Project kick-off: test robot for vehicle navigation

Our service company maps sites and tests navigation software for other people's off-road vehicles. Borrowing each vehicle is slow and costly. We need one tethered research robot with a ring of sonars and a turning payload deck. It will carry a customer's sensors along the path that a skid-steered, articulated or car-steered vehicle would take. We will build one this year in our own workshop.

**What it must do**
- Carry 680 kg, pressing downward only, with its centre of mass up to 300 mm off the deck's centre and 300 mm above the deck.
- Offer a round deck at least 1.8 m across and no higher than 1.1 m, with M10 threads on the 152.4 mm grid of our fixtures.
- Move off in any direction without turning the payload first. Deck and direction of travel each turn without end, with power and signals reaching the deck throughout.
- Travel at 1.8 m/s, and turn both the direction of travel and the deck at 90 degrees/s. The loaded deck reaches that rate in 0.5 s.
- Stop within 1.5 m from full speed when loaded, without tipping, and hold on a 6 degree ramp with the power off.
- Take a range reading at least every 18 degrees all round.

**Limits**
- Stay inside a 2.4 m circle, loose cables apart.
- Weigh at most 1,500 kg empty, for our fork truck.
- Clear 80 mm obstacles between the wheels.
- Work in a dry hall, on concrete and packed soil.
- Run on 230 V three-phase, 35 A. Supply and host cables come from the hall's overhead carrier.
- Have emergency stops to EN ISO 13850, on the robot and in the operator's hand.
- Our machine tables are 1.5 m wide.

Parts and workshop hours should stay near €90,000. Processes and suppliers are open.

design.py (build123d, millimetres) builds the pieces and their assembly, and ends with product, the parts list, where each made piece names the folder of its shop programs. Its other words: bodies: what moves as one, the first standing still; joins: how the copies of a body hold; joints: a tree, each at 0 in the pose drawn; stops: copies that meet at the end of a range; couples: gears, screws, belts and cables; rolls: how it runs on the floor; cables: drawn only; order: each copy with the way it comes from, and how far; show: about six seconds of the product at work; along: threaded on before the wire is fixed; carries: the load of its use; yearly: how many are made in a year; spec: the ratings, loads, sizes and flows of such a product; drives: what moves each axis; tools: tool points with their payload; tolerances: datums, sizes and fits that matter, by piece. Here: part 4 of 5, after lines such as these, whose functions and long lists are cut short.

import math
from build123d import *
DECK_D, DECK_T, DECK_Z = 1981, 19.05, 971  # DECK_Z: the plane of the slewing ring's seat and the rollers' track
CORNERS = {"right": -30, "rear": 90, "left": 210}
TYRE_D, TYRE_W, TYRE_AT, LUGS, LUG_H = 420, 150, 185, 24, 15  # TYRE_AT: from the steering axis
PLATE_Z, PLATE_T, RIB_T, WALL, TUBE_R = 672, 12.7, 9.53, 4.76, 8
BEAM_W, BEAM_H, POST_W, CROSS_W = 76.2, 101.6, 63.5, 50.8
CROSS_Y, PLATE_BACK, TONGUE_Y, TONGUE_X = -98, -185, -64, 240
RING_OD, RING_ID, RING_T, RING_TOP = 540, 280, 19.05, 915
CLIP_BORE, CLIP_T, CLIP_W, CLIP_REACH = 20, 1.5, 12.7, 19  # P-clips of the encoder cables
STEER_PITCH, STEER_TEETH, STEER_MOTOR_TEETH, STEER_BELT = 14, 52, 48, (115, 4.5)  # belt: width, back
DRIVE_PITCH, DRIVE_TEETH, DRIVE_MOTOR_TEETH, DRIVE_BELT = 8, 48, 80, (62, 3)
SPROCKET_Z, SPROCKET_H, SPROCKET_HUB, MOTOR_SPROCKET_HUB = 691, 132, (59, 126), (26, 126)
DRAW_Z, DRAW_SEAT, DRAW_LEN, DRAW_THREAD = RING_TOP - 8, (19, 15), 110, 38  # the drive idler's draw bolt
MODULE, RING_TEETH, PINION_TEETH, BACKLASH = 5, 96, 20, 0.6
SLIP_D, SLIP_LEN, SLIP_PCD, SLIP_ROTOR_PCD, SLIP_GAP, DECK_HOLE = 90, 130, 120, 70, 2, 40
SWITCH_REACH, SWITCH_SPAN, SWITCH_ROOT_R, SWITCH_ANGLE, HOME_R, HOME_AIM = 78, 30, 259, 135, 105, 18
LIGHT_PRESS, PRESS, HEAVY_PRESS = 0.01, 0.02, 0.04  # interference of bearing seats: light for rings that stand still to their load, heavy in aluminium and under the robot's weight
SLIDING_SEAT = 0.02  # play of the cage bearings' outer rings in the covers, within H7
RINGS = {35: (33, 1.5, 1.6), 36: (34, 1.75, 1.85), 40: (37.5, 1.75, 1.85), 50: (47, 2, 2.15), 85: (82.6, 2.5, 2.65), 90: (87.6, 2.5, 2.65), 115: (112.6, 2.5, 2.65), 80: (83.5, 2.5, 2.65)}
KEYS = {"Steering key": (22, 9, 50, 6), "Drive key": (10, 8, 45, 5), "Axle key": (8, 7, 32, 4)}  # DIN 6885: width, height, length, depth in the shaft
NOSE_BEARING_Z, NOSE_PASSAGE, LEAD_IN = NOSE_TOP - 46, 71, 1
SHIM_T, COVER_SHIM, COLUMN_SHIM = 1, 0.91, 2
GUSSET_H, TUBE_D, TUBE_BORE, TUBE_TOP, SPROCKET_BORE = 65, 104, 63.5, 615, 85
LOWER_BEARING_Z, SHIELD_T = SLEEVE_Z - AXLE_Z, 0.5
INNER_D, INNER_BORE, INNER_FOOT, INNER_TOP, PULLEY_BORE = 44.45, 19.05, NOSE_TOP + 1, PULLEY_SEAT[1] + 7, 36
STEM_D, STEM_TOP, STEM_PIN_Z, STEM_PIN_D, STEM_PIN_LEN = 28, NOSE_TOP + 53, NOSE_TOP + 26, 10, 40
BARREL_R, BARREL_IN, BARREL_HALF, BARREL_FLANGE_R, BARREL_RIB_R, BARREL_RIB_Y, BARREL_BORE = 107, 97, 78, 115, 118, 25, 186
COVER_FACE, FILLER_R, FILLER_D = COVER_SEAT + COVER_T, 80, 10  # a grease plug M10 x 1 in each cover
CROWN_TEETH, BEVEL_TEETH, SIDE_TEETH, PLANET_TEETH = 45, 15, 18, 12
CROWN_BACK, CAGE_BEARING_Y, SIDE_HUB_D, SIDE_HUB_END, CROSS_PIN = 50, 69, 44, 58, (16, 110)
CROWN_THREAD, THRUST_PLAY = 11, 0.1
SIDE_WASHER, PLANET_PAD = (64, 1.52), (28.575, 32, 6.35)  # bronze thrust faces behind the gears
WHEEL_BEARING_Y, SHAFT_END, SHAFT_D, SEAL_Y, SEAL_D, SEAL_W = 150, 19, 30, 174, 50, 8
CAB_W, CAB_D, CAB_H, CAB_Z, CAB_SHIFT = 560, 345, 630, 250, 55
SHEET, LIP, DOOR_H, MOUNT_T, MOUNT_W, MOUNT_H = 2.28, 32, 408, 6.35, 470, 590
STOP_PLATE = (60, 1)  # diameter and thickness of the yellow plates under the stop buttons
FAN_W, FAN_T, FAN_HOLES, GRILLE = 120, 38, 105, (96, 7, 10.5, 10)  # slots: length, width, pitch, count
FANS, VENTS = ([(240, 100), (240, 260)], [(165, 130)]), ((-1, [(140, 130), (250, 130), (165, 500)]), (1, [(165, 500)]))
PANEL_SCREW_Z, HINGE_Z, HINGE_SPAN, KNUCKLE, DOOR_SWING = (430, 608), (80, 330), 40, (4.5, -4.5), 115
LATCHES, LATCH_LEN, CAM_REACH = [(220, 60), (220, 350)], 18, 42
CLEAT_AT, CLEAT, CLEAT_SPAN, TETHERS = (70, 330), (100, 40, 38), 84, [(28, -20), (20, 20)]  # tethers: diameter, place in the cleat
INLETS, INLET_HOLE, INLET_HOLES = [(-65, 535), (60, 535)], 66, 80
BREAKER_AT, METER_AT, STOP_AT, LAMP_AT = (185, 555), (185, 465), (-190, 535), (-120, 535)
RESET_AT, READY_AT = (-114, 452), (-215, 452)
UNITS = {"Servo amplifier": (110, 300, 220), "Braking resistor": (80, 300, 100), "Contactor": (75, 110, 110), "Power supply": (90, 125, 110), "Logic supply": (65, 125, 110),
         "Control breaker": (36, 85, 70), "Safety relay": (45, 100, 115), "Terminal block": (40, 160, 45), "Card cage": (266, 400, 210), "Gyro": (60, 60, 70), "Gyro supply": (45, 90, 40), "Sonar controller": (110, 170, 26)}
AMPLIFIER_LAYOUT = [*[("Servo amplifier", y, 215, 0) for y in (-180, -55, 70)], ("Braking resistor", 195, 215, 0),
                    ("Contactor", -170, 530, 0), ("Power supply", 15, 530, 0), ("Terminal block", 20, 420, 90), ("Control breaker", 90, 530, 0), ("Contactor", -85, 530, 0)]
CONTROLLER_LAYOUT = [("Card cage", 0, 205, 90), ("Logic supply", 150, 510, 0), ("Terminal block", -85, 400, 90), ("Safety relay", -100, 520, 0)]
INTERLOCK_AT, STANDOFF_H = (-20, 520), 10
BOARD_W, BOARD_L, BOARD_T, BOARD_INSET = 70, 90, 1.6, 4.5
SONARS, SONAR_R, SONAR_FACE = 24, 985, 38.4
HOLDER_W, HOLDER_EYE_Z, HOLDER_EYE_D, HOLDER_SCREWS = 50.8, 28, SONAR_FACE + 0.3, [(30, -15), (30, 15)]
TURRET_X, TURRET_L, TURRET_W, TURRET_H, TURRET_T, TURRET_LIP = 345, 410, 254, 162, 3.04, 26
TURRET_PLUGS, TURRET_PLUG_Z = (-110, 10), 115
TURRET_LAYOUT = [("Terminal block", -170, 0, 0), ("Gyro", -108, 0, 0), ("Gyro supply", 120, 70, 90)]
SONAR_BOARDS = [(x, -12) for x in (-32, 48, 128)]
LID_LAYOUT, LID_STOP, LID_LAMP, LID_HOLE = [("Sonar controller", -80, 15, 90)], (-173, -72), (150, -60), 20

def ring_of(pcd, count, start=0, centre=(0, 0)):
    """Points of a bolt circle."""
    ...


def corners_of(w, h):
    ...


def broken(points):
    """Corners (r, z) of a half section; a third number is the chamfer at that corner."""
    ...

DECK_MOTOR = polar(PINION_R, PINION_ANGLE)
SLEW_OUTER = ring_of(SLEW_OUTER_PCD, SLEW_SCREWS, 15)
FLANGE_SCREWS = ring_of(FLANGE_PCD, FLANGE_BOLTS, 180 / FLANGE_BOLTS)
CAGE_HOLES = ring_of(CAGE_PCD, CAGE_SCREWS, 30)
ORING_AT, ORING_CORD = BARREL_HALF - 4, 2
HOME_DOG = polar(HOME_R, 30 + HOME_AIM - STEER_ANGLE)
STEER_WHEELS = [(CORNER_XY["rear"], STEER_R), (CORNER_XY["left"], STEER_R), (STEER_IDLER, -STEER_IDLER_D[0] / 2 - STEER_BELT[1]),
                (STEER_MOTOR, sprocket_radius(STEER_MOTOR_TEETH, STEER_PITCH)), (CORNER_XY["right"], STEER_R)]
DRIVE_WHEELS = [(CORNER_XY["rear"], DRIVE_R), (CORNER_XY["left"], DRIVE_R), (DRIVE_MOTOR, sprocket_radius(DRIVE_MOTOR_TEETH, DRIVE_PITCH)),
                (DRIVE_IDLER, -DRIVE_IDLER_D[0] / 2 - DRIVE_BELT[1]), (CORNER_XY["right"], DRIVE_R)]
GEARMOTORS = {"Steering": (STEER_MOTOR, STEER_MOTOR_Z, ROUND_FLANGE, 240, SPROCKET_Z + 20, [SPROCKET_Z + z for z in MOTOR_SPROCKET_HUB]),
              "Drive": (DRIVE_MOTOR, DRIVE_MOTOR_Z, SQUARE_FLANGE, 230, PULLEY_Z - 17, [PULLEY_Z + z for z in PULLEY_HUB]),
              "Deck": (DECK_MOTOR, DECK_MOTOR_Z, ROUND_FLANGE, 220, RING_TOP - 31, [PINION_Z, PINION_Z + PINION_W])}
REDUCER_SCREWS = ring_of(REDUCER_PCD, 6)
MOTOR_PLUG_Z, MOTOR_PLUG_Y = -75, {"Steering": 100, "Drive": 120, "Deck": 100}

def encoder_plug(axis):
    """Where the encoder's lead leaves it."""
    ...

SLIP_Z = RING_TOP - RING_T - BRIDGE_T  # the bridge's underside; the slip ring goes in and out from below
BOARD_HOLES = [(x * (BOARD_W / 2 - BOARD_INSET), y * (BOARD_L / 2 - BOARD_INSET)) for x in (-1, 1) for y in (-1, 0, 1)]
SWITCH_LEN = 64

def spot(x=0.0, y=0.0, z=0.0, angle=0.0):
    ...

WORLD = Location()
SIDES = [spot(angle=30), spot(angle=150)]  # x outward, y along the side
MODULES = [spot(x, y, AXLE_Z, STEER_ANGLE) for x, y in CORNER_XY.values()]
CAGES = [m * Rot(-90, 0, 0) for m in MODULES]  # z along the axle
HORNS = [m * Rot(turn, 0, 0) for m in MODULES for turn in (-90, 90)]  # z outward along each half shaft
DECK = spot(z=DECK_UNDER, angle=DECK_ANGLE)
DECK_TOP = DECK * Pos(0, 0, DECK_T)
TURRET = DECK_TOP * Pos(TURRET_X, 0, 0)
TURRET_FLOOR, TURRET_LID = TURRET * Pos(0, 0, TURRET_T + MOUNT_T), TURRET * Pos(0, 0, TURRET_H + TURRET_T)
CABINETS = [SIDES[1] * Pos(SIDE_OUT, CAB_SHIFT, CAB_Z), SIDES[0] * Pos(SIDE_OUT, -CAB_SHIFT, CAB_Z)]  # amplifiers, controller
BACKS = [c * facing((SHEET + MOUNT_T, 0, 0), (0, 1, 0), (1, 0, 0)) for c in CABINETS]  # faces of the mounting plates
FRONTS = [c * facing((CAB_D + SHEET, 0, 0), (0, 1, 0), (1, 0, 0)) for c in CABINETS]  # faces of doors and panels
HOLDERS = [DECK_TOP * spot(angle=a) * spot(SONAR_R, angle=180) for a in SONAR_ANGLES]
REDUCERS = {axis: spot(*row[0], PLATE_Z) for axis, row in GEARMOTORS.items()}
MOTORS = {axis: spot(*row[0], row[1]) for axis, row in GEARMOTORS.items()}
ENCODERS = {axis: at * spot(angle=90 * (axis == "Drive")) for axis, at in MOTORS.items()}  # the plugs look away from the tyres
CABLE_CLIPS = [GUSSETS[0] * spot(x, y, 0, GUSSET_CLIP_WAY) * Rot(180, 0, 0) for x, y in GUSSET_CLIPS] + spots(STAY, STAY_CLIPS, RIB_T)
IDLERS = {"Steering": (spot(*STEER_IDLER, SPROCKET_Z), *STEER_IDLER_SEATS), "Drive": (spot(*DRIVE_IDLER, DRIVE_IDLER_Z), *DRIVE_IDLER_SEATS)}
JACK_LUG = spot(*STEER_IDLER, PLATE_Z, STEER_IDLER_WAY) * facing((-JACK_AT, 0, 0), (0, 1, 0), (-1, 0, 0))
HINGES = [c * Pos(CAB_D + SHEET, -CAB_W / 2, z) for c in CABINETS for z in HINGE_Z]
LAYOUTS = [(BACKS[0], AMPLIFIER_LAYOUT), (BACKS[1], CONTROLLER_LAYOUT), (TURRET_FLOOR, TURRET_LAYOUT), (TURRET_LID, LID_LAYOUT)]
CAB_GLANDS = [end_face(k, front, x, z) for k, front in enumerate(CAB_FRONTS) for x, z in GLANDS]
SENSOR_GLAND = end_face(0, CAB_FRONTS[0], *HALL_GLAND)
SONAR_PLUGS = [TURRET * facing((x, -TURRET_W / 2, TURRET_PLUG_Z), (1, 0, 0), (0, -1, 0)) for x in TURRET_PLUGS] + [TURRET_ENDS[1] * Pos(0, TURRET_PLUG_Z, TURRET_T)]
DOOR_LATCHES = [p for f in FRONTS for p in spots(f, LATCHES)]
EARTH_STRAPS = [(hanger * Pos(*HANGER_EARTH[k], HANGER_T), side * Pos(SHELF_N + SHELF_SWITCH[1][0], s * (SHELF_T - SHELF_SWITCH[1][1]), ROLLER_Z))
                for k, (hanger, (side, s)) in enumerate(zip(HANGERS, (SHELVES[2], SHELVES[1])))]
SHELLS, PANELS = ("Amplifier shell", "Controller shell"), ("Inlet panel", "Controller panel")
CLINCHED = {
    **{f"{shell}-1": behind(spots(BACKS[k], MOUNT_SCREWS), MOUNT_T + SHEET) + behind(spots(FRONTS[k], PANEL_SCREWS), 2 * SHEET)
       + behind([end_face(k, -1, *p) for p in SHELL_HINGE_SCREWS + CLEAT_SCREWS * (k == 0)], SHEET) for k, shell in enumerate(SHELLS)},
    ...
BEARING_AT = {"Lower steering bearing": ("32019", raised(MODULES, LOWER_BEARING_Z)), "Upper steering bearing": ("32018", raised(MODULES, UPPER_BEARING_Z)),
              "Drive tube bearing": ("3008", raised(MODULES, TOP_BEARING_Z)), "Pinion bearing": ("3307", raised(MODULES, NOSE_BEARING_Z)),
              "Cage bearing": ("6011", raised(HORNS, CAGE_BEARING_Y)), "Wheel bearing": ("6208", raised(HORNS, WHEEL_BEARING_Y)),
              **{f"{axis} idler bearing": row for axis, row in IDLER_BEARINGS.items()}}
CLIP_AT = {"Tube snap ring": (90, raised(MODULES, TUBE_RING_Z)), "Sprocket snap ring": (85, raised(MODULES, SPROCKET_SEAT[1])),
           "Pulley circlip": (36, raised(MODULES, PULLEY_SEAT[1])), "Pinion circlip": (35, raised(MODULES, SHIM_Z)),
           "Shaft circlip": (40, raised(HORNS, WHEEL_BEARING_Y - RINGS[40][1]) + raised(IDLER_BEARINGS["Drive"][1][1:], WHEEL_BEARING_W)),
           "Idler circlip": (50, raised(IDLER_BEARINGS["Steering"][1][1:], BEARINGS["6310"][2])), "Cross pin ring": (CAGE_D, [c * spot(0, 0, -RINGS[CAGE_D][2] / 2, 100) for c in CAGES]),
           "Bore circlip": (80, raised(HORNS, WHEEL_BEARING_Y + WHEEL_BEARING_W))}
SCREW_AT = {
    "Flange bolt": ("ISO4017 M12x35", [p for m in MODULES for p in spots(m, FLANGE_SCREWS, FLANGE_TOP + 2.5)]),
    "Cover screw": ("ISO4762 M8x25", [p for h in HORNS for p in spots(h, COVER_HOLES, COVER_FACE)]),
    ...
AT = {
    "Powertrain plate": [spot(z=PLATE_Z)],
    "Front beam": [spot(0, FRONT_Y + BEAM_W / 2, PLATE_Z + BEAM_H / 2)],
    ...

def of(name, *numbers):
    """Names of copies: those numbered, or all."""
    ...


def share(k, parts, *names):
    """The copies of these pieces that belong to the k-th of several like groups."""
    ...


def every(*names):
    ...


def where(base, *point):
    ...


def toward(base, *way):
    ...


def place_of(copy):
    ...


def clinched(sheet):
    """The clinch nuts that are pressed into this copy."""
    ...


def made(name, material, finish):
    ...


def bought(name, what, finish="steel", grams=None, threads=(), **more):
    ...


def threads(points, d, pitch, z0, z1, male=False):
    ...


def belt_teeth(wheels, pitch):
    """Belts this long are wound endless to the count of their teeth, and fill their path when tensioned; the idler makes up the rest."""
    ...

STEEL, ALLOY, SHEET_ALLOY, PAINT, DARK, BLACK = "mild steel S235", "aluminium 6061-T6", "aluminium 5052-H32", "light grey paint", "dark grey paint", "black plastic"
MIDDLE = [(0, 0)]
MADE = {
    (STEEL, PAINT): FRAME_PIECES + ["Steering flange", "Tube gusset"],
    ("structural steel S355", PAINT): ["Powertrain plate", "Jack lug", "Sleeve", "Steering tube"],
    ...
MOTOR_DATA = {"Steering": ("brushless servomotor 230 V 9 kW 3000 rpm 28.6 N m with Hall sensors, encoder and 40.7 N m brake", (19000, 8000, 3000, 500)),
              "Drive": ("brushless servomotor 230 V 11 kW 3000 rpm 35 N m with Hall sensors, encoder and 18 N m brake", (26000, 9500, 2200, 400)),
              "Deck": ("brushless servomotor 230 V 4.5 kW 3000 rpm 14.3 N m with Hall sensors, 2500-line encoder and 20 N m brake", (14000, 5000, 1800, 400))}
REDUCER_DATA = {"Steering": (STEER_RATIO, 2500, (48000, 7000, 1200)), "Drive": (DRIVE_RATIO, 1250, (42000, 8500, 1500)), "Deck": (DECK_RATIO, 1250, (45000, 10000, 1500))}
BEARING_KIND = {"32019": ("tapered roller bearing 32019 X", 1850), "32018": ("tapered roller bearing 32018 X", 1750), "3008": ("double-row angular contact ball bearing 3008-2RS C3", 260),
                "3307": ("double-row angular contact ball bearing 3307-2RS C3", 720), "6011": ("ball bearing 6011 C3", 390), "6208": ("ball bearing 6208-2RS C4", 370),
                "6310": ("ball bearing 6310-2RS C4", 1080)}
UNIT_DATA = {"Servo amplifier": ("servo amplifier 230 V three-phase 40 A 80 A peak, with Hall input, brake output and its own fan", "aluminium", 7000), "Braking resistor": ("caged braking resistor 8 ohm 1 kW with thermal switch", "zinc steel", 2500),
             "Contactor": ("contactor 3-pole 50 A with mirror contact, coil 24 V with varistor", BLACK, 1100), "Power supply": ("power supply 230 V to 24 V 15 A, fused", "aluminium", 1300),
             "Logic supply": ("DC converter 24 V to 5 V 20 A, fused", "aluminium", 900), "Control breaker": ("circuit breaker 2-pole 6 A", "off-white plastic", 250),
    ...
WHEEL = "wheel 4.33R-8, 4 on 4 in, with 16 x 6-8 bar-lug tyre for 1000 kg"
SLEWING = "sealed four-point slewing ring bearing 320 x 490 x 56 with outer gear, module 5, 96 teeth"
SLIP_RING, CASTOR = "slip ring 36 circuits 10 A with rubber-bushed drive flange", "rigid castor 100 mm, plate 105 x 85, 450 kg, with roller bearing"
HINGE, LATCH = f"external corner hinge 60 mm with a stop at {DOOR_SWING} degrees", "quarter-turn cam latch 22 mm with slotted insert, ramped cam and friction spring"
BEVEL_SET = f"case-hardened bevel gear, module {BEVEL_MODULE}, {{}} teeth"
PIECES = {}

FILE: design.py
for entry in [
    *[made(name, *kind) for kind, names in MADE.items() for name in names],
    *[bought(f"{axis} motor {part}", what, finish, g) for axis, (what, grams) in MOTOR_DATA.items()
      for part, finish, g in zip(("stator", "rotor", "brake", "encoder"), ("grey paint", "steel", "grey paint", "aluminium"), grams)],
    *[bought(f"{axis} reducer {part}", f"planetary reducer {ratio}:1, flange 300 with six M12, clamping input hub, {torque} N m", finish, g, tapped) for axis, (ratio, torque, grams) in REDUCER_DATA.items()
      for foot, (pcd, _, m), top in [(GEARMOTORS[axis][1] - PLATE_Z, GEARMOTORS[axis][2], GEARMOTORS[axis][5][1] - PLATE_Z)]
      for part, finish, g, tapped in zip(("case", "output", "input"), (PAINT, "steel", "steel"), grams,
                                         (threads(REDUCER_SCREWS, 12, 1.75, 0, -20) + threads(ring_of(pcd, 4, 45), m, {10: 1.5, 12: 1.75}[m], foot, foot + 20), threads(MIDDLE, 12, 1.75, top - 1, top - 29), ()))],
    *[bought(f"{name} {ring} ring", BEARING_KIND[number][0], grams=BEARING_KIND[number][1] / 2) for name, (number, _) in BEARING_AT.items() for ring in ("inner", "outer")],
    *[bought(name, f"{'snap ring SW' if d > 80 else 'circlip DIN 472' if RINGS[d][0] > d else 'circlip DIN 471'} {d} x {RINGS[d][1]}", "blackened steel", flexible=True, material="spring steel") for name, (d, _) in CLIP_AT.items()],
    *[bought(name, f"parallel key DIN 6885 {w} x {h} x {length}") for name, (w, h, length, _) in KEYS.items()],
    *[{name: {"bought": size}} for name, (size, _) in SCREW_AT.items()],
    *[bought(name, *data) for name, data in UNIT_DATA.items()],
    {"Flange washer": {"bought": "ISO7089 M12"}, "Reducer washer": {"bought": "ISO7089 M12"}, "Clamp washer": {"bought": "ISO7089 M20"}, "Switch nut": {"bought": "ISO4035 M12x1"},
     "Jack nut": {"bought": "ISO4035 M16"}, "Draw nut": {"bought": "ISO4035 M10"}, "Clinch nut": {"bought": "CLINCH M5"}, "Earth stud": {"bought": "STUD M5x10"}, "Earth nut": {"bought": "ISO7040 M5"},
     "Cover O-ring": {"bought": f"ORING {BARREL_BORE - 2 * ORING_CORD}x{ORING_CORD}"}},
    bought("Crown wheel", BEVEL_SET.format(CROWN_TEETH), threads=threads(CAGE_HOLES, 8, 1.25, CROWN_BACK, CROWN_BACK - CROWN_THREAD), material="case-hardening steel 16MnCr5"),
    *[bought(name, BEVEL_SET.format(teeth), material="case-hardening steel 16MnCr5") for name, teeth in (("Bevel pinion", BEVEL_TEETH), ("Side gear", SIDE_TEETH), ("Planet gear", PLANET_TEETH))],
    bought("Stem pin", f"spring pin ISO 8752 {STEM_PIN_D} x {STEM_PIN_LEN}", "blackened steel", material="spring steel"),
    bought("Cross pin", "hardened and ground dowel pin ISO 8734 {} x {}".format(*CROSS_PIN), material="bearing steel 100Cr6"),
    *[bought(name, f"Nilos ring {number} X AV", "zinc steel", material="steel DC01") for name, number in (("Bearing shield", 32019), ("Upper shield", 32018))],
    *[bought(name, f"shim rings DIN 988 70 x 80, pack of {SHIM_T} mm", material="steel DC01") for name in ("Pinion shim", "Clamp shim")],
    bought("Column shim", f"shim rings DIN 988 90 x 100, pack of {COLUMN_SHIM} mm", material="steel DC01"),
    bought("Filler plug", f"screw plug DIN 908 M{FILLER_D} x 1 with sealing ring", "zinc steel", 6, threads(MIDDLE, FILLER_D, 1, 0, -8, True)),
    bought("Cable clip", f"cushioned P-clip DIN 3016, {CLIP_BORE} mm", "zinc steel", 12),
    bought("Lip seal", f"radial shaft seal {SEAL_D} x 80 x {SEAL_W}", "black rubber", material="rubber NBR"),
    bought("Rim", WHEEL, "white paint", 3200, material=STEEL), bought("Tyre", WHEEL, "dark grey rubber", 5000, material="rubber NR"),
    bought("Steering sprocket", f"timing sprocket 14M, {STEER_TEETH} teeth, for 115 mm belt, bored {SPROCKET_BORE} H7", "steel", 19000, threads([HOME_DOG], 5, 0.8, SPROCKET_H, SPROCKET_H - 12)),
    bought("Steering motor sprocket", f"timing sprocket 14M, {STEER_MOTOR_TEETH} teeth, for 115 mm belt", "steel", 15500),
    bought("Drive pulley", f"timing pulley 8M, {DRIVE_TEETH} teeth, for {DRIVE_BELT[0]} mm belt, bored {PULLEY_BORE} H7", "steel", 3300),
    bought("Drive motor pulley", f"timing pulley 8M, {DRIVE_MOTOR_TEETH} teeth, for {DRIVE_BELT[0]} mm belt", "steel", 6400),
    # At the drives' peak torques the steering belt pulls 21.6 kN (188 N a mm of width) and the drive belt 7.6 kN (123 N a mm): too much for rubber teeth.
    # Polyurethane belts with carbon cords bear about 300 and 160 N a mm at these speeds; the wheels have their tooth form.
    bought("Steering belt", f"endless polyurethane toothed belt 14M, 14 mm pitch, {STEER_BELT[0]} wide, {belt_teeth(STEER_WHEELS, STEER_PITCH)} teeth, carbon cord", "dark grey rubber", 4400, material="TPU"),
    bought("Drive belt", f"endless polyurethane toothed belt 8M, 8 mm pitch, {DRIVE_BELT[0]} wide, {belt_teeth(DRIVE_WHEELS, DRIVE_PITCH)} teeth, carbon cord", "dark grey rubber", 1350, material="TPU"),
    bought("Slewing inner ring", SLEWING, grams=13500), bought("Slewing gear ring", SLEWING, "steel", 18000, threads(SLEW_OUTER, 10, 1.5, DECK_Z - RING_TOP, DECK_Z - RING_TOP - 22)),
    bought("Slip ring stator", SLIP_RING, "aluminium", 1200), bought("Slip ring rotor", SLIP_RING, "aluminium", 800),
    bought("Castor fork", CASTOR, "zinc steel", 1000), bought("Castor wheel", CASTOR, "off-white plastic", 600),
    bought("Proximity switch", "inductive proximity switch M12, 24 V, 4 mm", "nickel", 40, threads(MIDDLE, 12, 1, 0, SWITCH_LEN, True)),
    bought("Sonar", "electrostatic sonar transducer 50 kHz with ranging module, 5 V", "black paint", 20),
    bought("Inlet", "flanged pin-and-sleeve inlet 4-pole 60 A", "off-white plastic", 450), bought("Tether plug", "pin-and-sleeve connector 4-pole 60 A", "grey plastic", 600),
    bought("Host inlet", "flanged round signal inlet 37-pole", "off-white plastic", 350), bought("Host plug", "round signal connector 37-pole", "grey plastic", 450),
    bought("Reset button", "push button 22 mm, normally open", "blue plastic", 40, threads(MIDDLE, 22, 1.5, 0, -16, True)),
    bought("Breaker", "main circuit breaker 3-pole 40 A", "off-white plastic", 400), bought("Hour meter", "hour meter 24 V", BLACK, 60),
    bought("Stop button", "latching emergency stop button 22 mm, two normally closed contacts", "#c0281e plastic", 90, threads(MIDDLE, 22, 1.5, 0, -16, True)),
    bought("Stop plate", f"yellow backing plate {STOP_PLATE[0]} mm for 22 mm emergency stop button", "yellow plastic", 3),
    bought("Pilot lamp", "pilot lamp 22 mm 24 V", "off-white plastic", 30, threads(MIDDLE, 22, 1.5, 0, -16, True)),
    bought("Button nut", "lock nut M22 x 1.5", BLACK, 4, threads(MIDDLE, 22, 1.5, 0, 6)),
    bought("Gland", "cable gland M25 with an insert to suit its cable", "grey plastic", 25, threads(MIDDLE, 25, 1.5, 0, -10, True)),
    bought("Sonar plug", "round 19-pole jam-nut socket with its plug", "grey paint", 110, threads(MIDDLE, 25, 1.5, 0, -16, True)),
    bought("Gland nut", "lock nut M25 x 1.5", "nickel", 8, threads(MIDDLE, 25, 1.5, 0, 5)),
    bought("Fan", "fan 120 x 38, 24 V 14 W, 250 m3/h", BLACK, 300, threads(corners_of(FAN_HOLES, FAN_HOLES), 4, 0.7, 0, 12)),
    bought("Hinge shell leaf", HINGE, "zinc steel", 55), bought("Hinge door leaf", HINGE, "zinc steel", 55),
    bought("Latch housing", LATCH, "chrome", 45, threads(MIDDLE, 22, 1.5, 0, -LATCH_LEN, True)), bought("Latch insert", LATCH, "chrome", 20), bought("Latch cam", LATCH, "zinc steel", 20),
    bought("Latch nut", "lock nut M22 x 1.5", "zinc steel", 12, threads(MIDDLE, 22, 1.5, 0, 6)),
    bought("Tether cleat", "twin cable cleat for 28 and 20 mm, cast aluminium with rubber liners", "aluminium", 280),
    bought("Standoff", f"hexagon standoff M3 x {STANDOFF_H}, male and female", "brass", 2, threads(MIDDLE, 3, 0.5, 0, -6, True) + threads(MIDDLE, 3, 0.5, STANDOFF_H, STANDOFF_H - 6)),
]:
    PIECES.update(entry)
PIECES["Switch arm"]["threads"] = threads([(SWITCH_REACH, 0)], 12, 1, 0, WALL)

# ---------------------------------------------------------------- bodies, joints and couples
UP, DOWN = (0, 0, 1), (0, 0, -1)
BODIES, JOINTS, COUPLES, JOINS, JOINT_STOPS = {"frame": of("Powertrain plate")}, [], [], [], []


def hinge(name, on, body, members, base, axis=UP, **more):
    BODIES[body] = members
    JOINTS.append({"name": name, "type": "hinge", "on": on, "moves": body, "at": where(base, 0, 0, 0), "axis": toward(base, *axis), **more})


def couple(follows, drive, follower, driver, **how):
    COUPLES.append({"follows": follows, "drive": drive, "between": [follower, driver], **how})


def join(kind, these, those):
    """Joins copies in pairs; a shorter list is shared out evenly."""
    count = max(len(these), len(those))
    JOINS.extend([these[k * len(these) // count], those[k * len(those) // count], kind] for k in range(count))


for k, corner in enumerate(CORNERS):
    module, cage, n = f"{corner} module", f"{corner} cage", k + 1
    hinge(f"{corner} steering", "frame", module, share(k, 3, "Differential housing", "Steering tube", "Steering flange", "Tube gusset", "Flange bolt", "Flange washer", "Pinion shim", "Axle cover",
          "Clamp shim", "Cover shim", "Filler plug", "Upper shield", "Column shim",
          "Cover screw", "Cover O-ring", "Lip seal", "Bore circlip", "Cage bearing outer ring", "Wheel bearing outer ring", "Pinion bearing outer ring", "Drive tube bearing outer ring",
          "Lower steering bearing inner ring", "Bearing shield", "Upper steering bearing inner ring", "Tube snap ring", "Sprocket snap ring", "Steering key", "Steering sprocket") + of("Switch dog", 1) * (k == 0), MODULES[k] * Pos(0, 0, LOWER_BEARING_Z))
    hinge(f"{corner} axle", module, cage, share(k, 3, "Cage cup", "Cage lid", "Crown wheel", "Cage screw, thread lock", "Cross pin", "Cross pin ring", "Side washer", "Planet pad", "Cage bearing inner ring"), CAGES[k])
    hinge(f"{corner} drive tube", module, f"{corner} drive shaft", share(k, 3, "Drive tube", "Bevel pinion", "Stem pin", "Pinion circlip", "Pinion bearing inner ring",
          "Drive tube bearing inner ring", "Drive key", "Drive pulley", "Pulley circlip"), MODULES[k] * Pos(0, 0, NOSE_BEARING_Z))
    for j, (joint, side) in enumerate(((f"{corner} differential", "far"), (f"{corner} counter wheel", "near"))):
        hinge(joint, cage, f"{corner} {side} wheel", share(2 * k + j, 6, "Half shaft", "Side gear", "Axle key", "Wheel bearing inner ring", "Rim", "Tyre", "Wheel bolt, thread lock") + of("Shaft circlip", 2 * k + j + 1),
              CAGES[k] * Pos(0, 0, (1 - 2 * j) * TYRE_AT))
        hinge(f"{corner} planet {j + 1}", cage, f"{corner} planet gear {j + 1}", of("Planet gear", 2 * k + j + 1), AT["Planet gear"][2 * k + j] * Pos(0, 0, 36))
        couple(f"{corner} planet {j + 1}", f"{corner} differential", f"Planet gear-{2 * k + j + 1}", f"Side gear-{2 * k + 1}", ratio=-SIDE_TEETH / PLANET_TEETH)
    couple(f"{corner} counter wheel", f"{corner} planet 1", f"Side gear-{2 * n}", f"Planet gear-{2 * k + 1}", ratio=PLANET_TEETH / SIDE_TEETH)
    if k == 0:
        couple("right drive tube", "right axle", "Bevel pinion-1", "Crown wheel-1", ratio=-CROWN_TEETH / BEVEL_TEETH)
    else:
        couple(f"{corner} steering", "right steering", f"Steering sprocket-{n}", "Steering sprocket-1", belt="Steering belt-1")
        couple(f"{corner} drive tube", "right drive tube", f"Drive pulley-{n}", "Drive pulley-1", belt="Drive belt-1")
        couple(f"{corner} axle", f"{corner} drive tube", f"Crown wheel-{n}", f"Bevel pinion-{n}", ratio=-BEVEL_TEETH / CROWN_TEETH)

hinge("deck", "frame", "deck", every("Deck half", "Splice plate", "Splice screw", "Slewing gear ring", "Deck screw", "Slip ring rotor", "Rotor screw, thread lock", "Sonar holder", "Sonar", "Holder screw", "Turret tub", "Turret end",
      "Turret plate", "Turret lid", "Turret bolt", "Lid screw", "Sonar board", "Gyro", "Gyro supply", "Sonar controller", "Sonar plug") + of("Switch dog", 2) + of("Terminal block", 3)
      + of("Standoff")[len(BOARD_HOLES):] + of("Board screw")[len(BOARD_HOLES):] + of("Unit screw")[-8:] + of("Stop plate", 3) + of("Stop button", 3) + of("Pilot lamp", 2) + of("Button nut", 4, 5)
      + of("Gland", 11) + of("Gland nut")[10:14] + clinched("Turret tub-1") + clinched("Turret lid-1"), DECK)
for k, (axis, wheel) in enumerate(zip(GEARMOTORS, ("Steering motor sprocket", "Drive motor pulley", "Deck pinion"))):
    name = axis.lower()
    hinge(f"{name} output", "frame", f"{name} output shaft", every(f"{axis} reducer output", wheel) + share(k, 3, "End washer", "End screw, thread lock"), REDUCERS[axis])
    hinge(f"{name} motor", "frame", f"{name} rotor", every(f"{axis} motor rotor", f"{axis} reducer input"), MOTORS[axis])
    couple(f"{name} motor", f"{name} output", f"{axis} reducer input-1", f"{axis} reducer output-1", ratio=REDUCER_DATA[axis][0], unit=True)
    join("press", every(f"{axis} motor rotor"), every(f"{axis} reducer input"))  # keyed, and gripped by the hub's own clamp ring
couple("steering output", "right steering", "Steering motor sprocket-1", "Steering sprocket-1", belt="Steering belt-1")
couple("drive output", "right drive tube", "Drive motor pulley-1", "Drive pulley-1", belt="Drive belt-1")
couple("deck output", "deck", "Deck pinion-1", "Slewing gear ring-1", ratio=-RING_TEETH / PINION_TEETH)
for axis, joint, wheel in (("Steering", "right steering", "Steering sprocket-1"), ("Drive", "right drive tube", "Drive pulley-1")):
    hinge(f"{axis.lower()} idler", "frame", f"{axis.lower()} idler drum", every(f"{axis} idler", f"{axis} idler bearing outer ring"), IDLERS[axis][0])
    couple(f"{axis.lower()} idler", joint, f"{axis} idler-1", wheel, belt=f"{axis} belt-1", crossed=True)  # it turns the other way because it runs on the belt's back; the belt is not crossed
for k, at in enumerate(AT["Castor wheel"]):
    hinge(f"roller {k + 1}", "frame", f"roller wheel {k + 1}", of("Castor wheel", k + 1), at)
for k, cabinet in enumerate(("amplifier", "controller")):
    door, latches = f"{cabinet} door", {f"{cabinet} {place} latch": 2 * k + j + 1 for j, place in enumerate(("lower", "upper"))}
    members = (share(k, 2, "Door", "Hinge door leaf", "Latch housing", "Latch nut") + share(2 * k, 4, "Hinge screw") + clinched(f"Door-{k + 1}")
               + share(3 * k + 1, 6, "Earth stud", "Earth nut"))
    hinge(door, "frame", f"{door} leaf", members, HINGES[2 * k] * Pos(*KNUCKLE), DOWN, range=[0, DOOR_SWING], holds_by="hand", after=dict.fromkeys(latches, 90))
    JOINT_STOPS += [{"joint": door, "at": 0, "between": [f"Door-{k + 1}", f"{SHELLS[k]}-1"]},
                    {"joint": door, "at": DOOR_SWING, "between": [f"Hinge door leaf-{2 * k + 1}", f"Hinge shell leaf-{2 * k + 1}"]}]
    for latch, n in latches.items():
        pair = [f"Latch insert-{n}", f"Latch housing-{n}"]
        hinge(latch, f"{door} leaf", f"{latch} cam", [pair[0], f"Latch cam-{n}"], DOOR_LATCHES[n - 1], range=[0, 90], holds_by=pair)
        JOINT_STOPS += [{"joint": latch, "at": angle, "between": pair} for angle in (0, 90)]

# MIG fillet and butt welds
for these, those in [
    (of("Powertrain plate"), every("Front beam", "Cheek beam", "Side member", "Stub", "Cross beam", "Ring wall", "Jack lug", "Cable stay") + of("Sleeve", 1, 3) + of("Post", 1, 4) + of("Brace", 1, 3)),
    (of("Rear plate"), of("Side member") + of("Sleeve", 2) + of("Post", 2, 3) + of("Brace", 2)), (of("Front beam"), of("Cheek beam")), (of("Cheek beam"), of("Beam cap")),
    (of("Cheek beam"), of("Pedestal", 1, 2)), (of("Cross beam"), of("Side member")), (of("Corner gusset"), of("Sleeve")), (of("Corner gusset", 1, 3), of("Stub")),
    (of("Corner gusset", 1, 2, 2, 3), of("Side member")), (of("Rail"), of("Post")), (of("Rail"), of("Hanger pad", 2, 1)), (of("Cross beam"), of("Cable loop")),
    (of("Rail"), of("Shelf")), (of("Shelf rib"), of("Shelf")), (of("Shelf rib"), of("Post")),
    (of("Ring flange"), every("Brace", "Slip ring bridge")), (of("Steering tube"), of("Steering flange")), (of("Steering tube"), of("Tube gusset")), (of("Steering flange"), of("Tube gusset")),
    (of("Turret tub"), of("Turret end")),
    (every(*SHELLS), of("Cabinet lid")), (every(*SHELLS), of("Hanger")),
]:
    join("weld", these, those)
for bearing, shafts, housings in [
    ("Lower steering bearing", of("Steering tube"), of("Sleeve")), ("Upper steering bearing", of("Steering tube"), of("Sleeve")), ("Drive tube bearing", of("Drive tube"), of("Steering tube")),
    ("Pinion bearing", of("Bevel pinion"), of("Differential housing")), ("Wheel bearing", of("Half shaft"), of("Axle cover")),
    ("Steering idler bearing", of("Steering idler axle"), of("Steering idler")), ("Drive idler bearing", of("Drive idler post"), of("Drive idler")),
]:
    join("press", of(f"{bearing} inner ring"), shafts)
    join("press", of(f"{bearing} outer ring"), housings)
join("press", of("Cage bearing inner ring"), [c for k in range(3) for c in share(k, 3, "Cage lid", "Cage cup")])  # the outer rings slide into the covers, against their shoulders
for clip, seats in [("Tube snap ring", of("Steering tube")), ("Sprocket snap ring", of("Steering tube")), ("Pulley circlip", of("Drive tube")), ("Pinion circlip", of("Bevel pinion")),
                    ("Shaft circlip", every("Half shaft", "Drive idler post")), ("Idler circlip", of("Steering idler axle")), ("Cross pin ring", of("Cage cup")), ("Bore circlip", of("Axle cover"))]:
    join("snap", of(clip), seats)
join("press", of("Lip seal"), of("Axle cover"))
join("press", of("Cross pin"), of("Cage cup"))
join("press", of("Stem pin"), of("Drive tube"))
join("press", of("Steering sprocket"), of("Steering tube"))
join("press", of("Drive pulley"), of("Drive tube"))
join("press", every("Tether plug", "Host plug"), every("Inlet", "Host inlet"))  # pushed on, and locked by their bayonet rings
join("press", of("Earth stud"), [f"{SHELLS[0]}-1", "Door-1", f"{PANELS[0]}-1", f"{SHELLS[1]}-1", "Door-2", f"{PANELS[1]}-1"])
for sheet in CLINCHED:
    join("press", clinched(sheet), [sheet])
join("glue", of("Sonar"), of("Sonar holder"))


# ---------------------------------------------------------------- order of assembly
def put(names, way=UP, travel=60, base=None):
    """Steps for copies that come along way, in their own frame or in that of base; those that come the same way share a step."""
    steps = {}
    for copy in names:
        steps.setdefault(tuple(toward(base or place_of(copy), *way)), []).append(copy)
    return [{"put": group, "from": list(direction), "travel": travel} for direction, group in steps.items()]


def each(names, way=UP, travel=60, base=None):
    return [step for copy in names for step in put([copy], way, travel, base)]


def routed(names, base, *moves):
    """A step whose copies leave their place by several moves in the frame of base."""
    return [{"put": names, "path": [toward(base, *move) for move in moves]}]


def bearing(name, number, way=UP, travel=60):
    return put([f"{name} inner ring-{number}", f"{name} outer ring-{number}"], way, travel)


def aside(name, steps):
    return [{"group": name, "steps": steps}]


def corner_steps(n):
    """Sleeve and gusset are welded and milled as one, and then go into the frame."""
    return [*aside(f"corner {n}", [*put(of("Sleeve", n)), *put(of("Corner gusset", n), DOWN, 60)]), *put([f"@corner {n}"], DOWN, 260, WORLD)]


def frame_steps():
    down, over = lambda *names: each(every(*names), DOWN, 150, WORLD), lambda *names: each(every(*names), UP, 150, WORLD)
    return [*over("Powertrain plate", "Front beam", "Cheek beam", "Beam cap"), *down("Side member", "Stub", "Cross beam", "Cable loop", "Jack lug", "Cable stay"), *over("Rear plate"),
            *[step for n in (1, 2, 3) for step in corner_steps(n)], *over("Ring wall", "Pedestal", "Post", "Rail", "Hanger pad", "Shelf"), *put(of("Shelf rib"), (1, 0, 0), 170),
            *aside("ring stand", [*over("Ring flange"), *down("Brace", "Slip ring bridge")]), *put(["@ring stand"], UP, 230, WORLD),
            *put(of("Cable clip"), UP, 30), *put(of("Clip screw"), UP, 15)]


def horn_steps(n):
    one = lambda name: of(name, n)
    return aside(f"horn {n}", [*put(one("Axle cover")), *put(one("Filler plug"), UP, 15), *put(one("Cover shim"), DOWN, 25), *put(one("Cover O-ring"), DOWN, 25),
                               *bearing("Wheel bearing", n), *put(one("Bore circlip"), UP, 30), *put(one("Lip seal"), UP, 20),
                               *put(one("Half shaft"), UP, 180), *put(one("Shaft circlip"), DOWN, 140), *put(share(n - 1, 6, "Axle key"), UP, 15)])

def module_steps(k):
    n, at, mine = k + 1, MODULES[k], lambda *names: share(k, 3, *names)
    cage = aside(f"cage {n}", [*put(mine("Cage cup")), *put(of("Side washer", 2 * n), DOWN, 100), *put(of("Side gear", 2 * n), DOWN, 125),
                               *put(mine("Planet gear"), UP, 95, CAGES[k]), *put(mine("Planet pad"), UP, 85, CAGES[k]), *put(mine("Cross pin"), UP, 120),
                               *put(of("Side gear", 2 * n - 1), UP, 50), *put(of("Side washer", 2 * n - 1), UP, 35), *put(mine("Cage lid"), UP, 40),
                               *put(mine("Crown wheel"), DOWN, 145), *put(mine("Cage screw, thread lock"), UP, 30),
                               *put(mine("Cross pin ring"), DOWN, 100), *bearing("Cage bearing", 2 * n - 1, UP, 25), *bearing("Cage bearing", 2 * n, UP, 25)])
    pinion = aside(f"pinion {n}", [*put(mine("Bevel pinion")), *bearing("Pinion bearing", n, UP, 100), *put(mine("Pinion circlip"), UP, 70), *put(mine("Drive tube")), *put(mine("Stem pin"))])
    column = aside(f"column {n}", [*put(mine("Steering tube")), *put(mine("Steering flange"), DOWN, 30), *put(mine("Tube gusset"), (1, 0, 0), 40),
                                   *put(mine("Bearing shield"), UP, 320), *bearing("Lower steering bearing", n, UP, 320)])
    module = aside(f"module {n}", [*put(mine("Differential housing")), *put([f"@horn {2 * n}"], UP, 70, HORNS[2 * k + 1]), *put([f"@cage {n}"], UP, 180, CAGES[k]),
                                   *put([f"@horn {2 * n - 1}"], UP, 80, CAGES[k]), *put(mine("Cover screw"), UP, 30), *put(mine("Pinion shim"), UP, 55), *put([f"@pinion {n}"], UP, 125, at),
                                   *put(mine("Clamp shim"), UP, 530), *put([f"@column {n}"], UP, 530, at), *bearing("Drive tube bearing", n, UP, 95),
                                   *[step for copy, xy in zip(mine("Flange washer", "Flange bolt"), 2 * FLANGE_SCREWS) for step in routed([copy], at, (0, 0, 40), (*xy, 0))],
                                   *[step for j in (2 * k, 2 * k + 1) for step in put(share(j, 6, "Rim", "Tyre"), UP, 90, HORNS[j])], *put(mine("Wheel bolt, thread lock"), UP, 60)])
    return [*cage, *horn_steps(2 * n - 1), *horn_steps(2 * n), *pinion, *column, *module, *put([f"@module {n}"], DOWN, 400, at), *bearing("Upper steering bearing", n, UP, 205),
            *put(mine("Upper shield"), DOWN, 170), *put(mine("Column shim"), UP, 170), *put(mine("Tube snap ring"), UP, 170), *put(mine("Steering key"), UP, 15), *put(mine("Steering sprocket"), UP, 215), *put(mine("Sprocket snap ring"), UP, 90),
            *put(mine("Drive key"), UP, 15), *put(mine("Drive pulley"), UP, 80), *put(mine("Pulley circlip"), UP, 15)]


def drive_steps(k, axis, wheel):
    under_ring = [step for names in (of("Reducer washer"), share(k, 3, "Reducer bolt")) for side in (-1, 1)
                  for step in routed([copy for copy, (x, _) in zip(names, REDUCER_SCREWS) if x * side > 0], WORLD, (0, 0, 97), (30 * side, 0, 0), (0, -330, 0))]
    return [*put([f"{axis} reducer {part}-1" for part in ("case", "output", "input")], DOWN, 320), *(under_ring if axis == "Deck" else put(share(k, 3, "Reducer bolt"), UP, 35)),
            *put([f"{axis} motor {part}-1" for part in ("stator", "rotor", "brake", "encoder")], DOWN, 55), *put(of(f"{axis} motor screw"), UP, 35),
            *put(of(wheel), UP, 135), *put(of("End washer", k + 1), UP, 10), *put(of("End screw, thread lock", k + 1), UP, 35)]


def idler_steps(k, axle, drum, clip, under=()):
    return [*aside(drum, [*put(of(drum)), *bearing(f"{drum} bearing", 1, DOWN, 55), *bearing(f"{drum} bearing", 2, UP, 40), *put(of(axle), DOWN, 150), *put([clip], UP, 40)]),
            *put([f"@{drum}"], UP, 150, WORLD), *put(under, DOWN, 20), *put(of("Clamp washer", k + 1), UP, 10), *put(of("Idler clamp screw, thread lock", k + 1), UP, 50)]


def sheet_steps(sheet, earth=None):
    """A sheet with its clinch nuts and, if it has one, the earth stud of that number."""
    stud = [*put(of("Earth stud", earth), DOWN, 15), *put(of("Earth nut", earth), UP, 12)] if earth else []
    return [*put([sheet]), *put(clinched(sheet), UP, 5), *stud]


def layout_steps(k):
    """The units on one mounting plate, and their screws."""
    before = [row[0] for _, layout in LAYOUTS[:k] for row in layout]
    here = [row[0] for row in LAYOUTS[k][1]]
    names = [f"{name}-{(before + here[:j + 1]).count(name)}" for j, name in enumerate(here)]
    return [*put(names, UP, 30), *put(of("Unit screw")[2 * len(before):2 * len(before + here)], UP, 15)]


def board_steps(boards, span):
    return [*put(of("Standoff")[span], UP, 15), *put(boards, UP, 10), *put(of("Board screw")[span], UP, 10)]


def panel_steps(parts, nuts):
    return [*put(parts, UP, 45), *put(nuts, UP, 40)]


def cabinet_steps(k, shell, plate, panel):
    mine = lambda *names: share(k, 2, *names)
    boards = board_steps(of("Interlock board"), slice(len(BOARD_HOLES))) if k else []
    fittings = (panel_steps(of("Stop button", 2) + of("Pilot lamp", 1), of("Button nut", 2, 3)) if k else
                [*panel_steps(of("Stop button", 1) + of("Pilot lamp", 3) + of("Reset button"), of("Button nut", 1, 6, 7)),
                 *put(every("Inlet", "Host inlet", "Breaker", "Hour meter"), UP, 70), *put(of("Inlet screw"), UP, 15)])
    glands = panel_steps(of("Gland")[5 * k:5 * k + 5] + of("Gland", 12) * (k == 0), of("Gland nut")[5 * k:5 * k + 5] + of("Gland nut", 15) * (k == 0))
    fans, fan_screws = (of("Fan", 3), of("Fan screw")[8:]) if k else (of("Fan", 1, 2), of("Fan screw")[:8])
    latches = [step for n in (2 * k, 2 * k + 1) for step in put(share(n, 4, "Latch housing", "Latch insert"), UP, 30)]
    hinges = [step for n in (2 * k, 2 * k + 1) for step in put(share(n, 4, "Hinge shell leaf", "Hinge door leaf"), (1, -1, 0), 20)]
    cams = [step for cam, (_, z) in zip(mine("Latch cam"), LATCHES) for step in routed([cam], FRONTS[k], (0, 0, -25), (-100, 0, 0), (0, 520 - z, 0), (0, 0, 80))]
    cleat = [] if k else [*put(of("Tether cleat")), *put(of("Cleat screw"))]
    return [*aside(plate, [*put(of(plate)), *layout_steps(k), *boards]), *aside(panel, [*sheet_steps(f"{panel}-1", 3 * k + 3), *put(of("Stop plate", k + 1), UP, 15), *fittings]),
            *aside(f"door {k + 1}", [*sheet_steps(f"Door-{k + 1}", 3 * k + 2), *latches, *put(mine("Latch nut"), UP, 25)]),
            *aside(shell, [*sheet_steps(f"{shell}-1", 3 * k + 1), *put(mine("Cabinet lid")[:1], DOWN), *put(mine("Cabinet lid")[1:]), *put(mine("Hanger"), (0, 1, 0)),
                           *glands, *routed(fans, CABINETS[k], (0, -60, 0), (250, 0, 0)), *put(fan_screws, UP, 15),
                           *put([f"@{plate}"], UP, 340, BACKS[k]), *put(mine("Plate screw"), UP, 15),
                           *put([f"@door {k + 1}"], UP, 30, FRONTS[k]), *hinges, *put(mine("Hinge screw"), UP, 15), *cams,
                           *put([f"@{panel}"], UP, 70, FRONTS[k]), *put(mine("Panel screw"), UP, 15), *cleat]),
            *put([f"@{shell}"], (1, 0, 0), 300, CABINETS[k]), *put(mine("Hanger screw, thread lock", "Earth screw"), UP, 20)]


ORDER = [
    *frame_steps(), *[step for k in range(3) for step in module_steps(k)],
    *drive_steps(2, "Deck", "Deck pinion"), *drive_steps(0, "Steering", "Steering motor sprocket"), *drive_steps(1, "Drive", "Drive motor pulley"),
    *idler_steps(0, "Steering idler axle", "Steering idler", "Idler circlip-1", of("Idler slide")), *idler_steps(1, "Drive idler post", "Drive idler", "Shaft circlip-7"),
    # The belts are closed loops, laid in from above while the idlers are backed off
    {"put": of("Steering belt"), "in_place": "wound"}, {"put": of("Drive belt"), "in_place": "wound"},
    *aside("jack", [*put(of("Jack screw")), *put(of("Jack nut"), DOWN, 95)]), *put(["@jack"], UP, 95, JACK_LUG), *put(of("Draw nut"), UP, 30, WORLD), *put(of("Draw bolt"), UP, DRAW_LEN + 5),
    *put(every("Slewing inner ring", "Slewing gear ring")), *put(of("Slewing ring screw")), *put(of("Castor shim"), UP, 10),
    *routed(every("Slip ring stator", "Slip ring rotor"), WORLD, (0, 0, -85), (0, 60, 0), (0, 0, -330)), *put(of("Slip ring screw"), UP, 15),
    *[step for k in range(6) for step in put(share(k, 6, "Castor fork", "Castor wheel"), UP, 30, WORLD)], *put(of("Castor screw, thread lock"), UP, 20),
    *put(of("Switch dog", 1), UP, 15), *put(of("Switch arm"), UP, 20), *put(of("Switch arm screw"), UP, 20), *put(of("Proximity switch"), UP, 70, WORLD), *put(of("Switch nut"), UP, 60),
    *cabinet_steps(0, "Amplifier shell", "Amplifier plate", "Inlet panel"), *cabinet_steps(1, "Controller shell", "Controller plate", "Controller panel"),
    *aside("deck disc", [*put(of("Deck half", 1)), *put(of("Splice plate"), DOWN, 20), *put(of("Deck half", 2)), *put(of("Splice screw"), UP, 35), *put(of("Switch dog", 2), UP, 15)]),
    *put(["@deck disc"], UP, 60, WORLD), *put(every("Deck screw", "Rotor screw, thread lock"), UP, 40),
    *put(of("Sonar holder"), UP, 20), *put(of("Sonar"), DOWN, 15), *put(of("Holder screw"), UP, 15),
    *aside("turret plate", [*put(of("Turret plate")), *layout_steps(2), *board_steps(of("Sonar board"), slice(len(BOARD_HOLES), None))]),
    *aside("turret lid", [*sheet_steps("Turret lid-1"), *layout_steps(3), *put(of("Stop plate", 3), UP, 15), *panel_steps(of("Stop button", 3) + of("Pilot lamp", 2), of("Button nut", 4, 5))]),
    *aside("turret box", [*put(of("Turret tub")), *routed(clinched("Turret tub-1"), TURRET, (0, 0, -12), (TURRET_L, 0, 0)), *put(of("Turret end"))]), *put(["@turret box"], UP, 30, WORLD), *put(["@turret plate"], UP, 170, WORLD), *put(of("Turret bolt"), UP, 30),
    *panel_steps(of("Gland", 11) + of("Sonar plug"), of("Gland nut")[10:14]), *put(["@turret lid"], UP, 50, WORLD), *put(of("Lid screw"), UP, 15), *put(every("Tether plug", "Host plug")),
]


# ---------------------------------------------------------------- cables
def cable(d, corners, finish="black rubber", body="frame", bend=None):
    """A cable along straight runs, its corners rounded to the radius bend."""
    points = [Vector(p) for p in corners]
    runs = [b - a for a, b in zip(points, points[1:])]
    room = [run.length * (0.48 if 0 < k < len(runs) - 1 else 0.95) for k, run in enumerate(runs)]
    stations = [(points[0], runs[0])]
    for k, (corner, before, after) in enumerate(zip(points[1:], runs, runs[1:])):
        radius = bend[k] if isinstance(bend, list) else bend or 4 * d
        ease = min(max(radius * math.tan(math.radians(before.get_angle(after) / 2)), d), *room[k:k + 2])
        stations += [(corner - before.normalized() * ease, before), (corner + after.normalized() * ease, after)]
    rounded = lambda vector, digits: [round(v, digits) for v in vector]
    return {"d": d, "finish": finish, "through": [[body, rounded(p, 1), rounded(way.normalized(), 3)] for p, way in stations + [(points[-1], runs[-1])]]}


def via(base, *points):
    return [where(base, *p) for p in points]


def jumper(base, d, start, end, level, **how):
    """From one terminal to another, over the units between them."""
    return cable(d, via(base, start, (*start[:2], level), (*end[:2], level), end), **how)


def outgoing(d, inside, gland, outside, sway=60, beside=0, **how):
    """From a terminal through a gland; it hangs in wide bends outside."""
    passage = via(gland, (beside, 0, -10 - 4 * d), (beside, 0, 28 + 3.5 * d))
    return cable(d, inside + passage + outside, bend=[4 * d] * len(inside) + [3.5 * d] + [sway] * len(outside), **how)


def terminal(layout, k, dx=0, dy=0):
    name, x, y, _ = layout[k]
    return x + dx, y + dy, UNITS[name][2]


def lead_up(base, point, level):
    return via(base, point, (*point[:2], level))


MOTOR_D, POWER_D, SIGNAL_D, WIRE_D, LEVEL, GREY, EARTH = 17, 14, 9, 5, 250, "light grey rubber", "green plastic"
PANEL_Z = CAB_D - MOUNT_T  # the panels' faces, from the mounting plates
BOARD_Z, BOARD_PLUG_Y, RELAY_PITCH = STANDOFF_H + BOARD_T, 33, 17
amp, con, tur = (lambda k, dx=0, dy=0, layout=layout: terminal(layout, k, dx, dy) for layout in (AMPLIFIER_LAYOUT, CONTROLLER_LAYOUT, TURRET_LAYOUT))
on_panel = lambda at, depth=40, dx=0: (at[0] + dx, at[1], PANEL_Z - depth)
on_fan = lambda at: (CAB_W / 2 - SHEET - FAN_T / 2, at[1], at[0] + FAN_W / 2 - SHEET - MOUNT_T)
on_board = lambda at, dx, side: (at[0] + dx, at[1] + side * BOARD_PLUG_Y, BOARD_Z)
power_plug = lambda axis: via(MOTORS[axis], (0, MOTOR_PLUG_Y[axis] + 70, MOTOR_PLUG_Z), (0, MOTOR_PLUG_Y[axis], MOTOR_PLUG_Z))
signal_plug = lambda axis: via(ENCODERS[axis], tuple(Vector(encoder_plug(axis)) + (34, 0, 0)), encoder_plug(axis))
ROWS, LANES, HALL_OFF = [PLATE_Z - BEAM_W - drop for drop in (9, 33)], (-16.5, 1, 17), 12  # places in the loops under the cross beam; each Hall cable is tied under its motor's
tied = lambda x, row, lane, drop=0: (x, CROSS_Y + LANES[lane], ROWS[row] - drop)
hang = lambda x, y, row, lane: [(x, y, ROWS[row] - 55), tied(-590, row, lane, 45), tied(-420, row, lane)]
# for each motor: its amplifier's gland, and the way from there
MOTOR_WAYS = [(4, hang(-785, -70, 1, 0) + [tied(-265, 1, 0), (-250, -250, 470), (-250, -460, 456)] + power_plug("Steering")),
              (2, hang(-850, -70, 0, 0) + [tied(170, 0, 0), (170, -190, 431)] + power_plug("Drive")[1:]),
              (3, hang(-830, -20, 1, 1) + [tied(-265, 1, 1), (-170, -20, 470), (DECK_MOTOR[0], -60, 431)] + power_plug("Deck")[1:])]
# for each encoder: its cable's way from the gland, and from the last clip to the plug
ENCODER_WAYS = [([(875, 30, 650)], [(165, -315, 262)] + signal_plug("Drive")[1:]),
                ([(935, 50, 545), (900, 10, 535)], [(110, -420, 250), (62, -575, 188), (10, -620, 236), (-28, -630, 207)] + signal_plug("Steering")[1:]),
                ([(815, -10, 620)], signal_plug("Deck")[1:])]


def encoder_way(k):
    """The three cables hang from their glands to a tie, and pass the clips under the corner gusset and on the stay together."""
    (u, v), eye, (start, end) = ring_of(SIGNAL_D + 1.5, 3, 90)[k], CLIP_BORE / 2 + CLIP_T, ENCODER_WAYS[k]
    gusset = [where(clip, CLIP_REACH + u, y, eye + v) for clip, y in zip(CABLE_CLIPS, (75, -60))]
    stay = [where(CABLE_CLIPS[3], CLIP_REACH + v, y, eye - u) for y in (207 - v, -71)]
    return start + [(815 - u, -50 + u, 565 - v), (790 - u, -140 + u, 520 - v)] + gusset + stay + end


def tether(k):
    """From its plug round the cabinet's rear corner, above the door, down through the cleat, and out above the tyres to an overhead carrier."""
    (d, across), (y, z), out, end = TETHERS[k], INLETS[k], CAB_D + SHEET + 150, -CAB_W / 2 - CLEAT[2] / 2
    x, turn, low = CLEAT_AT[0] + across, out + 110 + 35 * k, TYRE_D + 20 - CAB_Z
    way = via(CABINETS[0], (out, y, z), (turn, y, z), (turn, end - 90 - 35 * k, z - 40 - 40 * k), (x + 200, end, z + 15 - 40 * k), (x, end, z + 15 - 40 * k), (x, end, low))
    return cable(d, way + via(spot(*way[-1][:2], angle=112), (550, 0, way[-1][2] + 40), (900, 0, 800)), bend=[100] * 5 + [500])


def earth_wires(k, terminal):
    """From the block's earth terminal to the studs of shell and panel, and on from the shell's to the door's in a loop."""
    shell, door, panel = (via(stud, (0, 0, 10), (0, 0, 45)) for stud in AT["Earth stud"][3 * k:3 * k + 3])
    loop = [(x, y, z - 90) for _, (x, y, z) in (shell, door)]
    bond = cable(WIRE_D, shell + loop + door[::-1], EARTH)
    for station in bond["through"][-5:]:
        station[0] = ("amplifier", "controller")[k] + " door leaf"
    return [bond, *[cable(WIRE_D, lead_up(BACKS[k], terminal, level) + stud[::-1], EARTH) for level, stud in ((268, shell), (190, panel))]]


CHASSIS_CABLES = [
    *[outgoing(MOTOR_D, lead_up(BACKS[0], amp(k, 0, start), 275) + via(BACKS[0], (amp(k)[0], turn, 275)), CAB_GLANDS[gland], way)
      for k, ((gland, way), start, turn) in enumerate(zip(MOTOR_WAYS, (120, 120, 60), (490, 465, 400)))],
    *[outgoing(WIRE_D, lead_up(BACKS[0], amp(k, 20, 135), 238) + via(BACKS[0], (amp(k)[0] + 20, 392 + 5.5 * k, 238), (amp(k)[0] + 55, 392 + 5.5 * k, 97 - 5.5 * k)), SENSOR_GLAND,
               [(x + HALL_OFF, y, z - HALL_OFF) for x, y, z in way], beside=5.5 * (1 - k)) for k, (_, way) in enumerate(MOTOR_WAYS)],
    outgoing(MOTOR_D, lead_up(BACKS[0], amp(6, 20), 160) + via(BACKS[0], (110, 530, 226.4)), CAB_GLANDS[0],
             hang(-905, 45, 0, 1) + [tied(420, 0, 1), tied(590, 0, 1, 45), (830, -20, 520)]
             + via(CAB_GLANDS[8], (0, 0, 90), (0, 0, -70)) + lead_up(BACKS[1], con(2, -10), 146.4)[::-1]),
    outgoing(POWER_D, lead_up(BACKS[0], amp(6, 55), 130) + via(BACKS[0], (190, 500, 215)), CAB_GLANDS[1],
             hang(-945, 85, 0, 2) + [tied(-280, 0, 2), (-120, 0, 560), (0, 0, 560), (0, 0, SLIP_Z - SLIP_LEN)]),
    outgoing(SIGNAL_D, lead_up(BACKS[1], con(0, -150, 100), 260) + via(BACKS[1], (-170, 530, 226.4)), CAB_GLANDS[5], encoder_way(0), finish=GREY),
    outgoing(SIGNAL_D, lead_up(BACKS[1], con(0, -125, 100), 276.4) + via(BACKS[1], (-140, 490, 276.4)), CAB_GLANDS[6], encoder_way(1), finish=GREY),
    outgoing(SIGNAL_D, lead_up(BACKS[1], con(0, -100, 100), 245) + via(BACKS[1], (-100, 440, 245), (-130, 455, 146.4)), CAB_GLANDS[7], encoder_way(2), finish=GREY),
    outgoing(WIRE_D, lead_up(BACKS[1], con(2, -72), 91.4), CAB_GLANDS[9], via(SIDES[0], (665, -400, 925), (480, -410, 925)) + via(AT["Proximity switch"][0], (0, 0, SWITCH_LEN + 33), (0, 0, SWITCH_LEN)),
             25, 3),
    outgoing(WIRE_D, lead_up(BACKS[1], con(2, -60), 85), CAB_GLANDS[9], [(765, -25, 540), tied(590, 1, 2, 20), tied(420, 1, 2), tied(0, 1, 2)]
             + via(AT["Proximity switch"][1], (0, 0, 400), (0, 0, SWITCH_LEN)), 60, -3),
    *[tether(k) for k in range(2)],
    *[cable(WIRE_D, [where(a, 0, 0, 2.75), where(a, 0, 0, 30), where(b, 0, 0, 33), where(b, 0, 0, 2.75)], EARTH) for a, b in EARTH_STRAPS],
]
CABINET_WIRES = [
    *[jumper(BACKS[0], d, start, end, level) for d, start, end, level in [
        # mains: inlet, breaker, the two contactors in series, amplifiers; control breaker and supply
        (12, on_panel(INLETS[0]), on_panel(BREAKER_AT, 60, -15), 235), (12, on_panel(BREAKER_AT, 60, 15), amp(8, 0, 40), 205), (12, amp(8, 0, -35), amp(4, 0, 40), 160),
        (12, amp(4, 0, -35), amp(0, -35, 135), 262), *[(12, amp(k, 0, -60 - 30 * k), amp(k + 1, 0, -60 - 30 * k), 262) for k in (0, 1)],
        (SIGNAL_D, amp(2, 30, -40), amp(3, 0, -40), LEVEL), (8, on_panel(BREAKER_AT, 60), amp(7, 0, 30), 180), (WIRE_D, amp(7, 0, -30), amp(5, 0, 45), 150),
        # to the terminal block: 24 V, host, amplifiers' commands and brake contacts, contactors' coils and mirror contacts, the resistor's thermal switch, buttons, lamp, meter and fans
        (WIRE_D, amp(5, 0, -45), amp(6, -8, 12), 135), (10, on_panel(INLETS[1]), amp(6, -10, -4), 190), *[(WIRE_D, amp(6, -55 + 28 * k, -12), amp(k, 42, 125), 242) for k in range(3)],
        (WIRE_D, amp(4, 25, -45), amp(6, -72, 12), 135), (WIRE_D, amp(8, 25, -45), amp(6, -60, 12), 135), (WIRE_D, amp(3, 0, 135), amp(6, 72, -12), 125),
        (WIRE_D, on_panel(STOP_AT), amp(6, -48, 12), 180), (WIRE_D, on_panel(RESET_AT), amp(6, -36, 12), 215), (WIRE_D, on_panel(READY_AT), amp(6, -24, 12), 225),
        (WIRE_D, on_panel(METER_AT), amp(6, 37, 12), 255), *[(WIRE_D, on_fan(at), amp(6, 60 + 12 * k, 12), 312) for k, at in enumerate(FANS[0])]]],
    jumper(BACKS[0], 7, on_panel(INLETS[0], dx=-15), amp(6, -74, 0), 245, finish=EARTH),  # protective earth, 10 mm2, from the inlet to the block's earth bar
    *[jumper(BACKS[1], WIRE_D, start, end, level) for start, end, level in [
        (con(2, 70), con(1, -20, -45), 135), (con(1, 20, -45), con(0, 170, 100), 235),
        # safety relay: the block (24 V, stop loop, reset, contactors), this cabinet's stop button, the watchdog, the brakes' supply
        (con(3, 0, -40), con(2, -28, 12), 135), (on_panel(STOP_AT), con(3, -10, 40), 200), (con(3, 12, -25), con(0, 60, 100), 235), (con(3, 10, 40), on_board(INTERLOCK_AT, -RELAY_PITCH, 1), 140),
        # interlock board: the amplifiers' brake contacts, and the three brakes
        (on_board(INTERLOCK_AT, RELAY_PITCH / 2, 1), con(2, 70, 12), 100), *[(on_board(INTERLOCK_AT, s * RELAY_PITCH, -1), con(2, 35 + 9 * s), 75) for s in (-1, 0, 1)],
        (on_panel(LAMP_AT), con(2, 10), 180), (on_fan(FANS[1][0]), con(2, 58), 255), (con(2, 22, -10), con(0, -60, 100), 235)]],
    *earth_wires(0, amp(6, -74, -12)), *earth_wires(1, con(2, -45, -12)),
]
on_lid = lambda at, drop: (*at, TURRET_H - MOUNT_T - drop)
TURRET_WIRES = [
    cable(POWER_D, via(DECK, (0, 0, -SLIP_GAP), (0, 0, DECK_T + TURRET_PLUG_Z), (TURRET_X - 150, 0, DECK_T + TURRET_PLUG_Z)) + via(TURRET_FLOOR, tur(0, 15)), GREY, "deck", 45),
    *[jumper(TURRET_FLOOR, 4, start, end, level, body="deck") for start, end, level in [
        (tur(0, 0, 65), tur(2, 25), 88), (tur(2, -25), tur(1, 0, 18), 94), (tur(1, 0, -18), tur(0, 0, -30), 90), (on_lid(LID_STOP, 40), tur(0, 0, -20), 80),
        (on_lid(LID_LAMP, 40), tur(2, 35, -10), 75), (on_lid(LID_LAYOUT[0][1:3], 0), tur(0, 0, 40), 105),
        *[(on_lid((LID_LAYOUT[0][1] + 3 * math.cos(k), LID_LAYOUT[0][2] + 3 * math.sin(k) - 1), 0), on_board(at, 0, 1), 75 + 8 * k) for k, at in enumerate(SONAR_BOARDS)]]],
    *[cable(6, via(plug, (0, 0, -16), (0, 0, -42)) + lead_up(TURRET_FLOOR, on_board(at, 0, -1), 60)[::-1], body="deck") for plug, at in zip(SONAR_PLUGS, SONAR_BOARDS)],
]
# for each plug: its bundle's way over the deck, and the first of its eight sonars
SONAR_BUNDLES = [([(150, -250, 60), (110, -290, 6), (60, -400, 6)], 12), ([(560, -215, 85), (660, -150, 6), (760, -20, 6)], 20), ([(660, 90, 6), (560, 260, 6), (-140, 300, 6)], 4)]
SONAR_LEADS = [
    cable(3, via(plug, (u, v, 46), (u, v, 90)) + via(DECK_TOP, *[(x + u, y + u, z + v) for x, y, z in way])
          + via(HOLDERS[(first + k) % SONARS], (140, 0, 1.6), (100, 0, 1.6), (55, 0, HOLDER_EYE_Z), (WALL + 11, 0, HOLDER_EYE_Z)), body="deck", bend=40)
    for plug, (way, first) in zip(SONAR_PLUGS, SONAR_BUNDLES) for k, (u, v) in enumerate(ring_of(8, SONARS // len(SONAR_BUNDLES)))
]


def fit(d, z, size, **more):
    """A diameter about the piece's z axis."""
    return {"at": [0, d / 2, z], "size": size, **more}


def level(r, z, within):
    """A face across the piece's z axis, from its first datum."""
    return {"at": [0, r, z], "place": within}


def seats(section, grade=6):
    """The pressed and sliding seats of a half section, held about their sizes as drawn."""
    points = broken(section)
    return [fit(2 * r, (z0 + z1) / 2, f"js{grade}" if z1 > z0 else f"JS{grade}", ra=0.8 if grade == 6 else 1.6) for (r, z0), (r1, z1) in zip(points, points[1:] + points[:1])
            if r == r1 and abs(z1 - z0) > 10 and round(abs(2 * r - round(2 * r)), 4) in (LIGHT_PRESS, PRESS, HEAVY_PRESS, SLIDING_SEAT)]


def held(*features, datums=()):
    return {"general": "ISO 2768-mK", "features": list(features), **({"datums": [list(p) for p in datums]} if datums else {})}


FLOOR_R = SIDE_WASHER[0] / 2 - 2
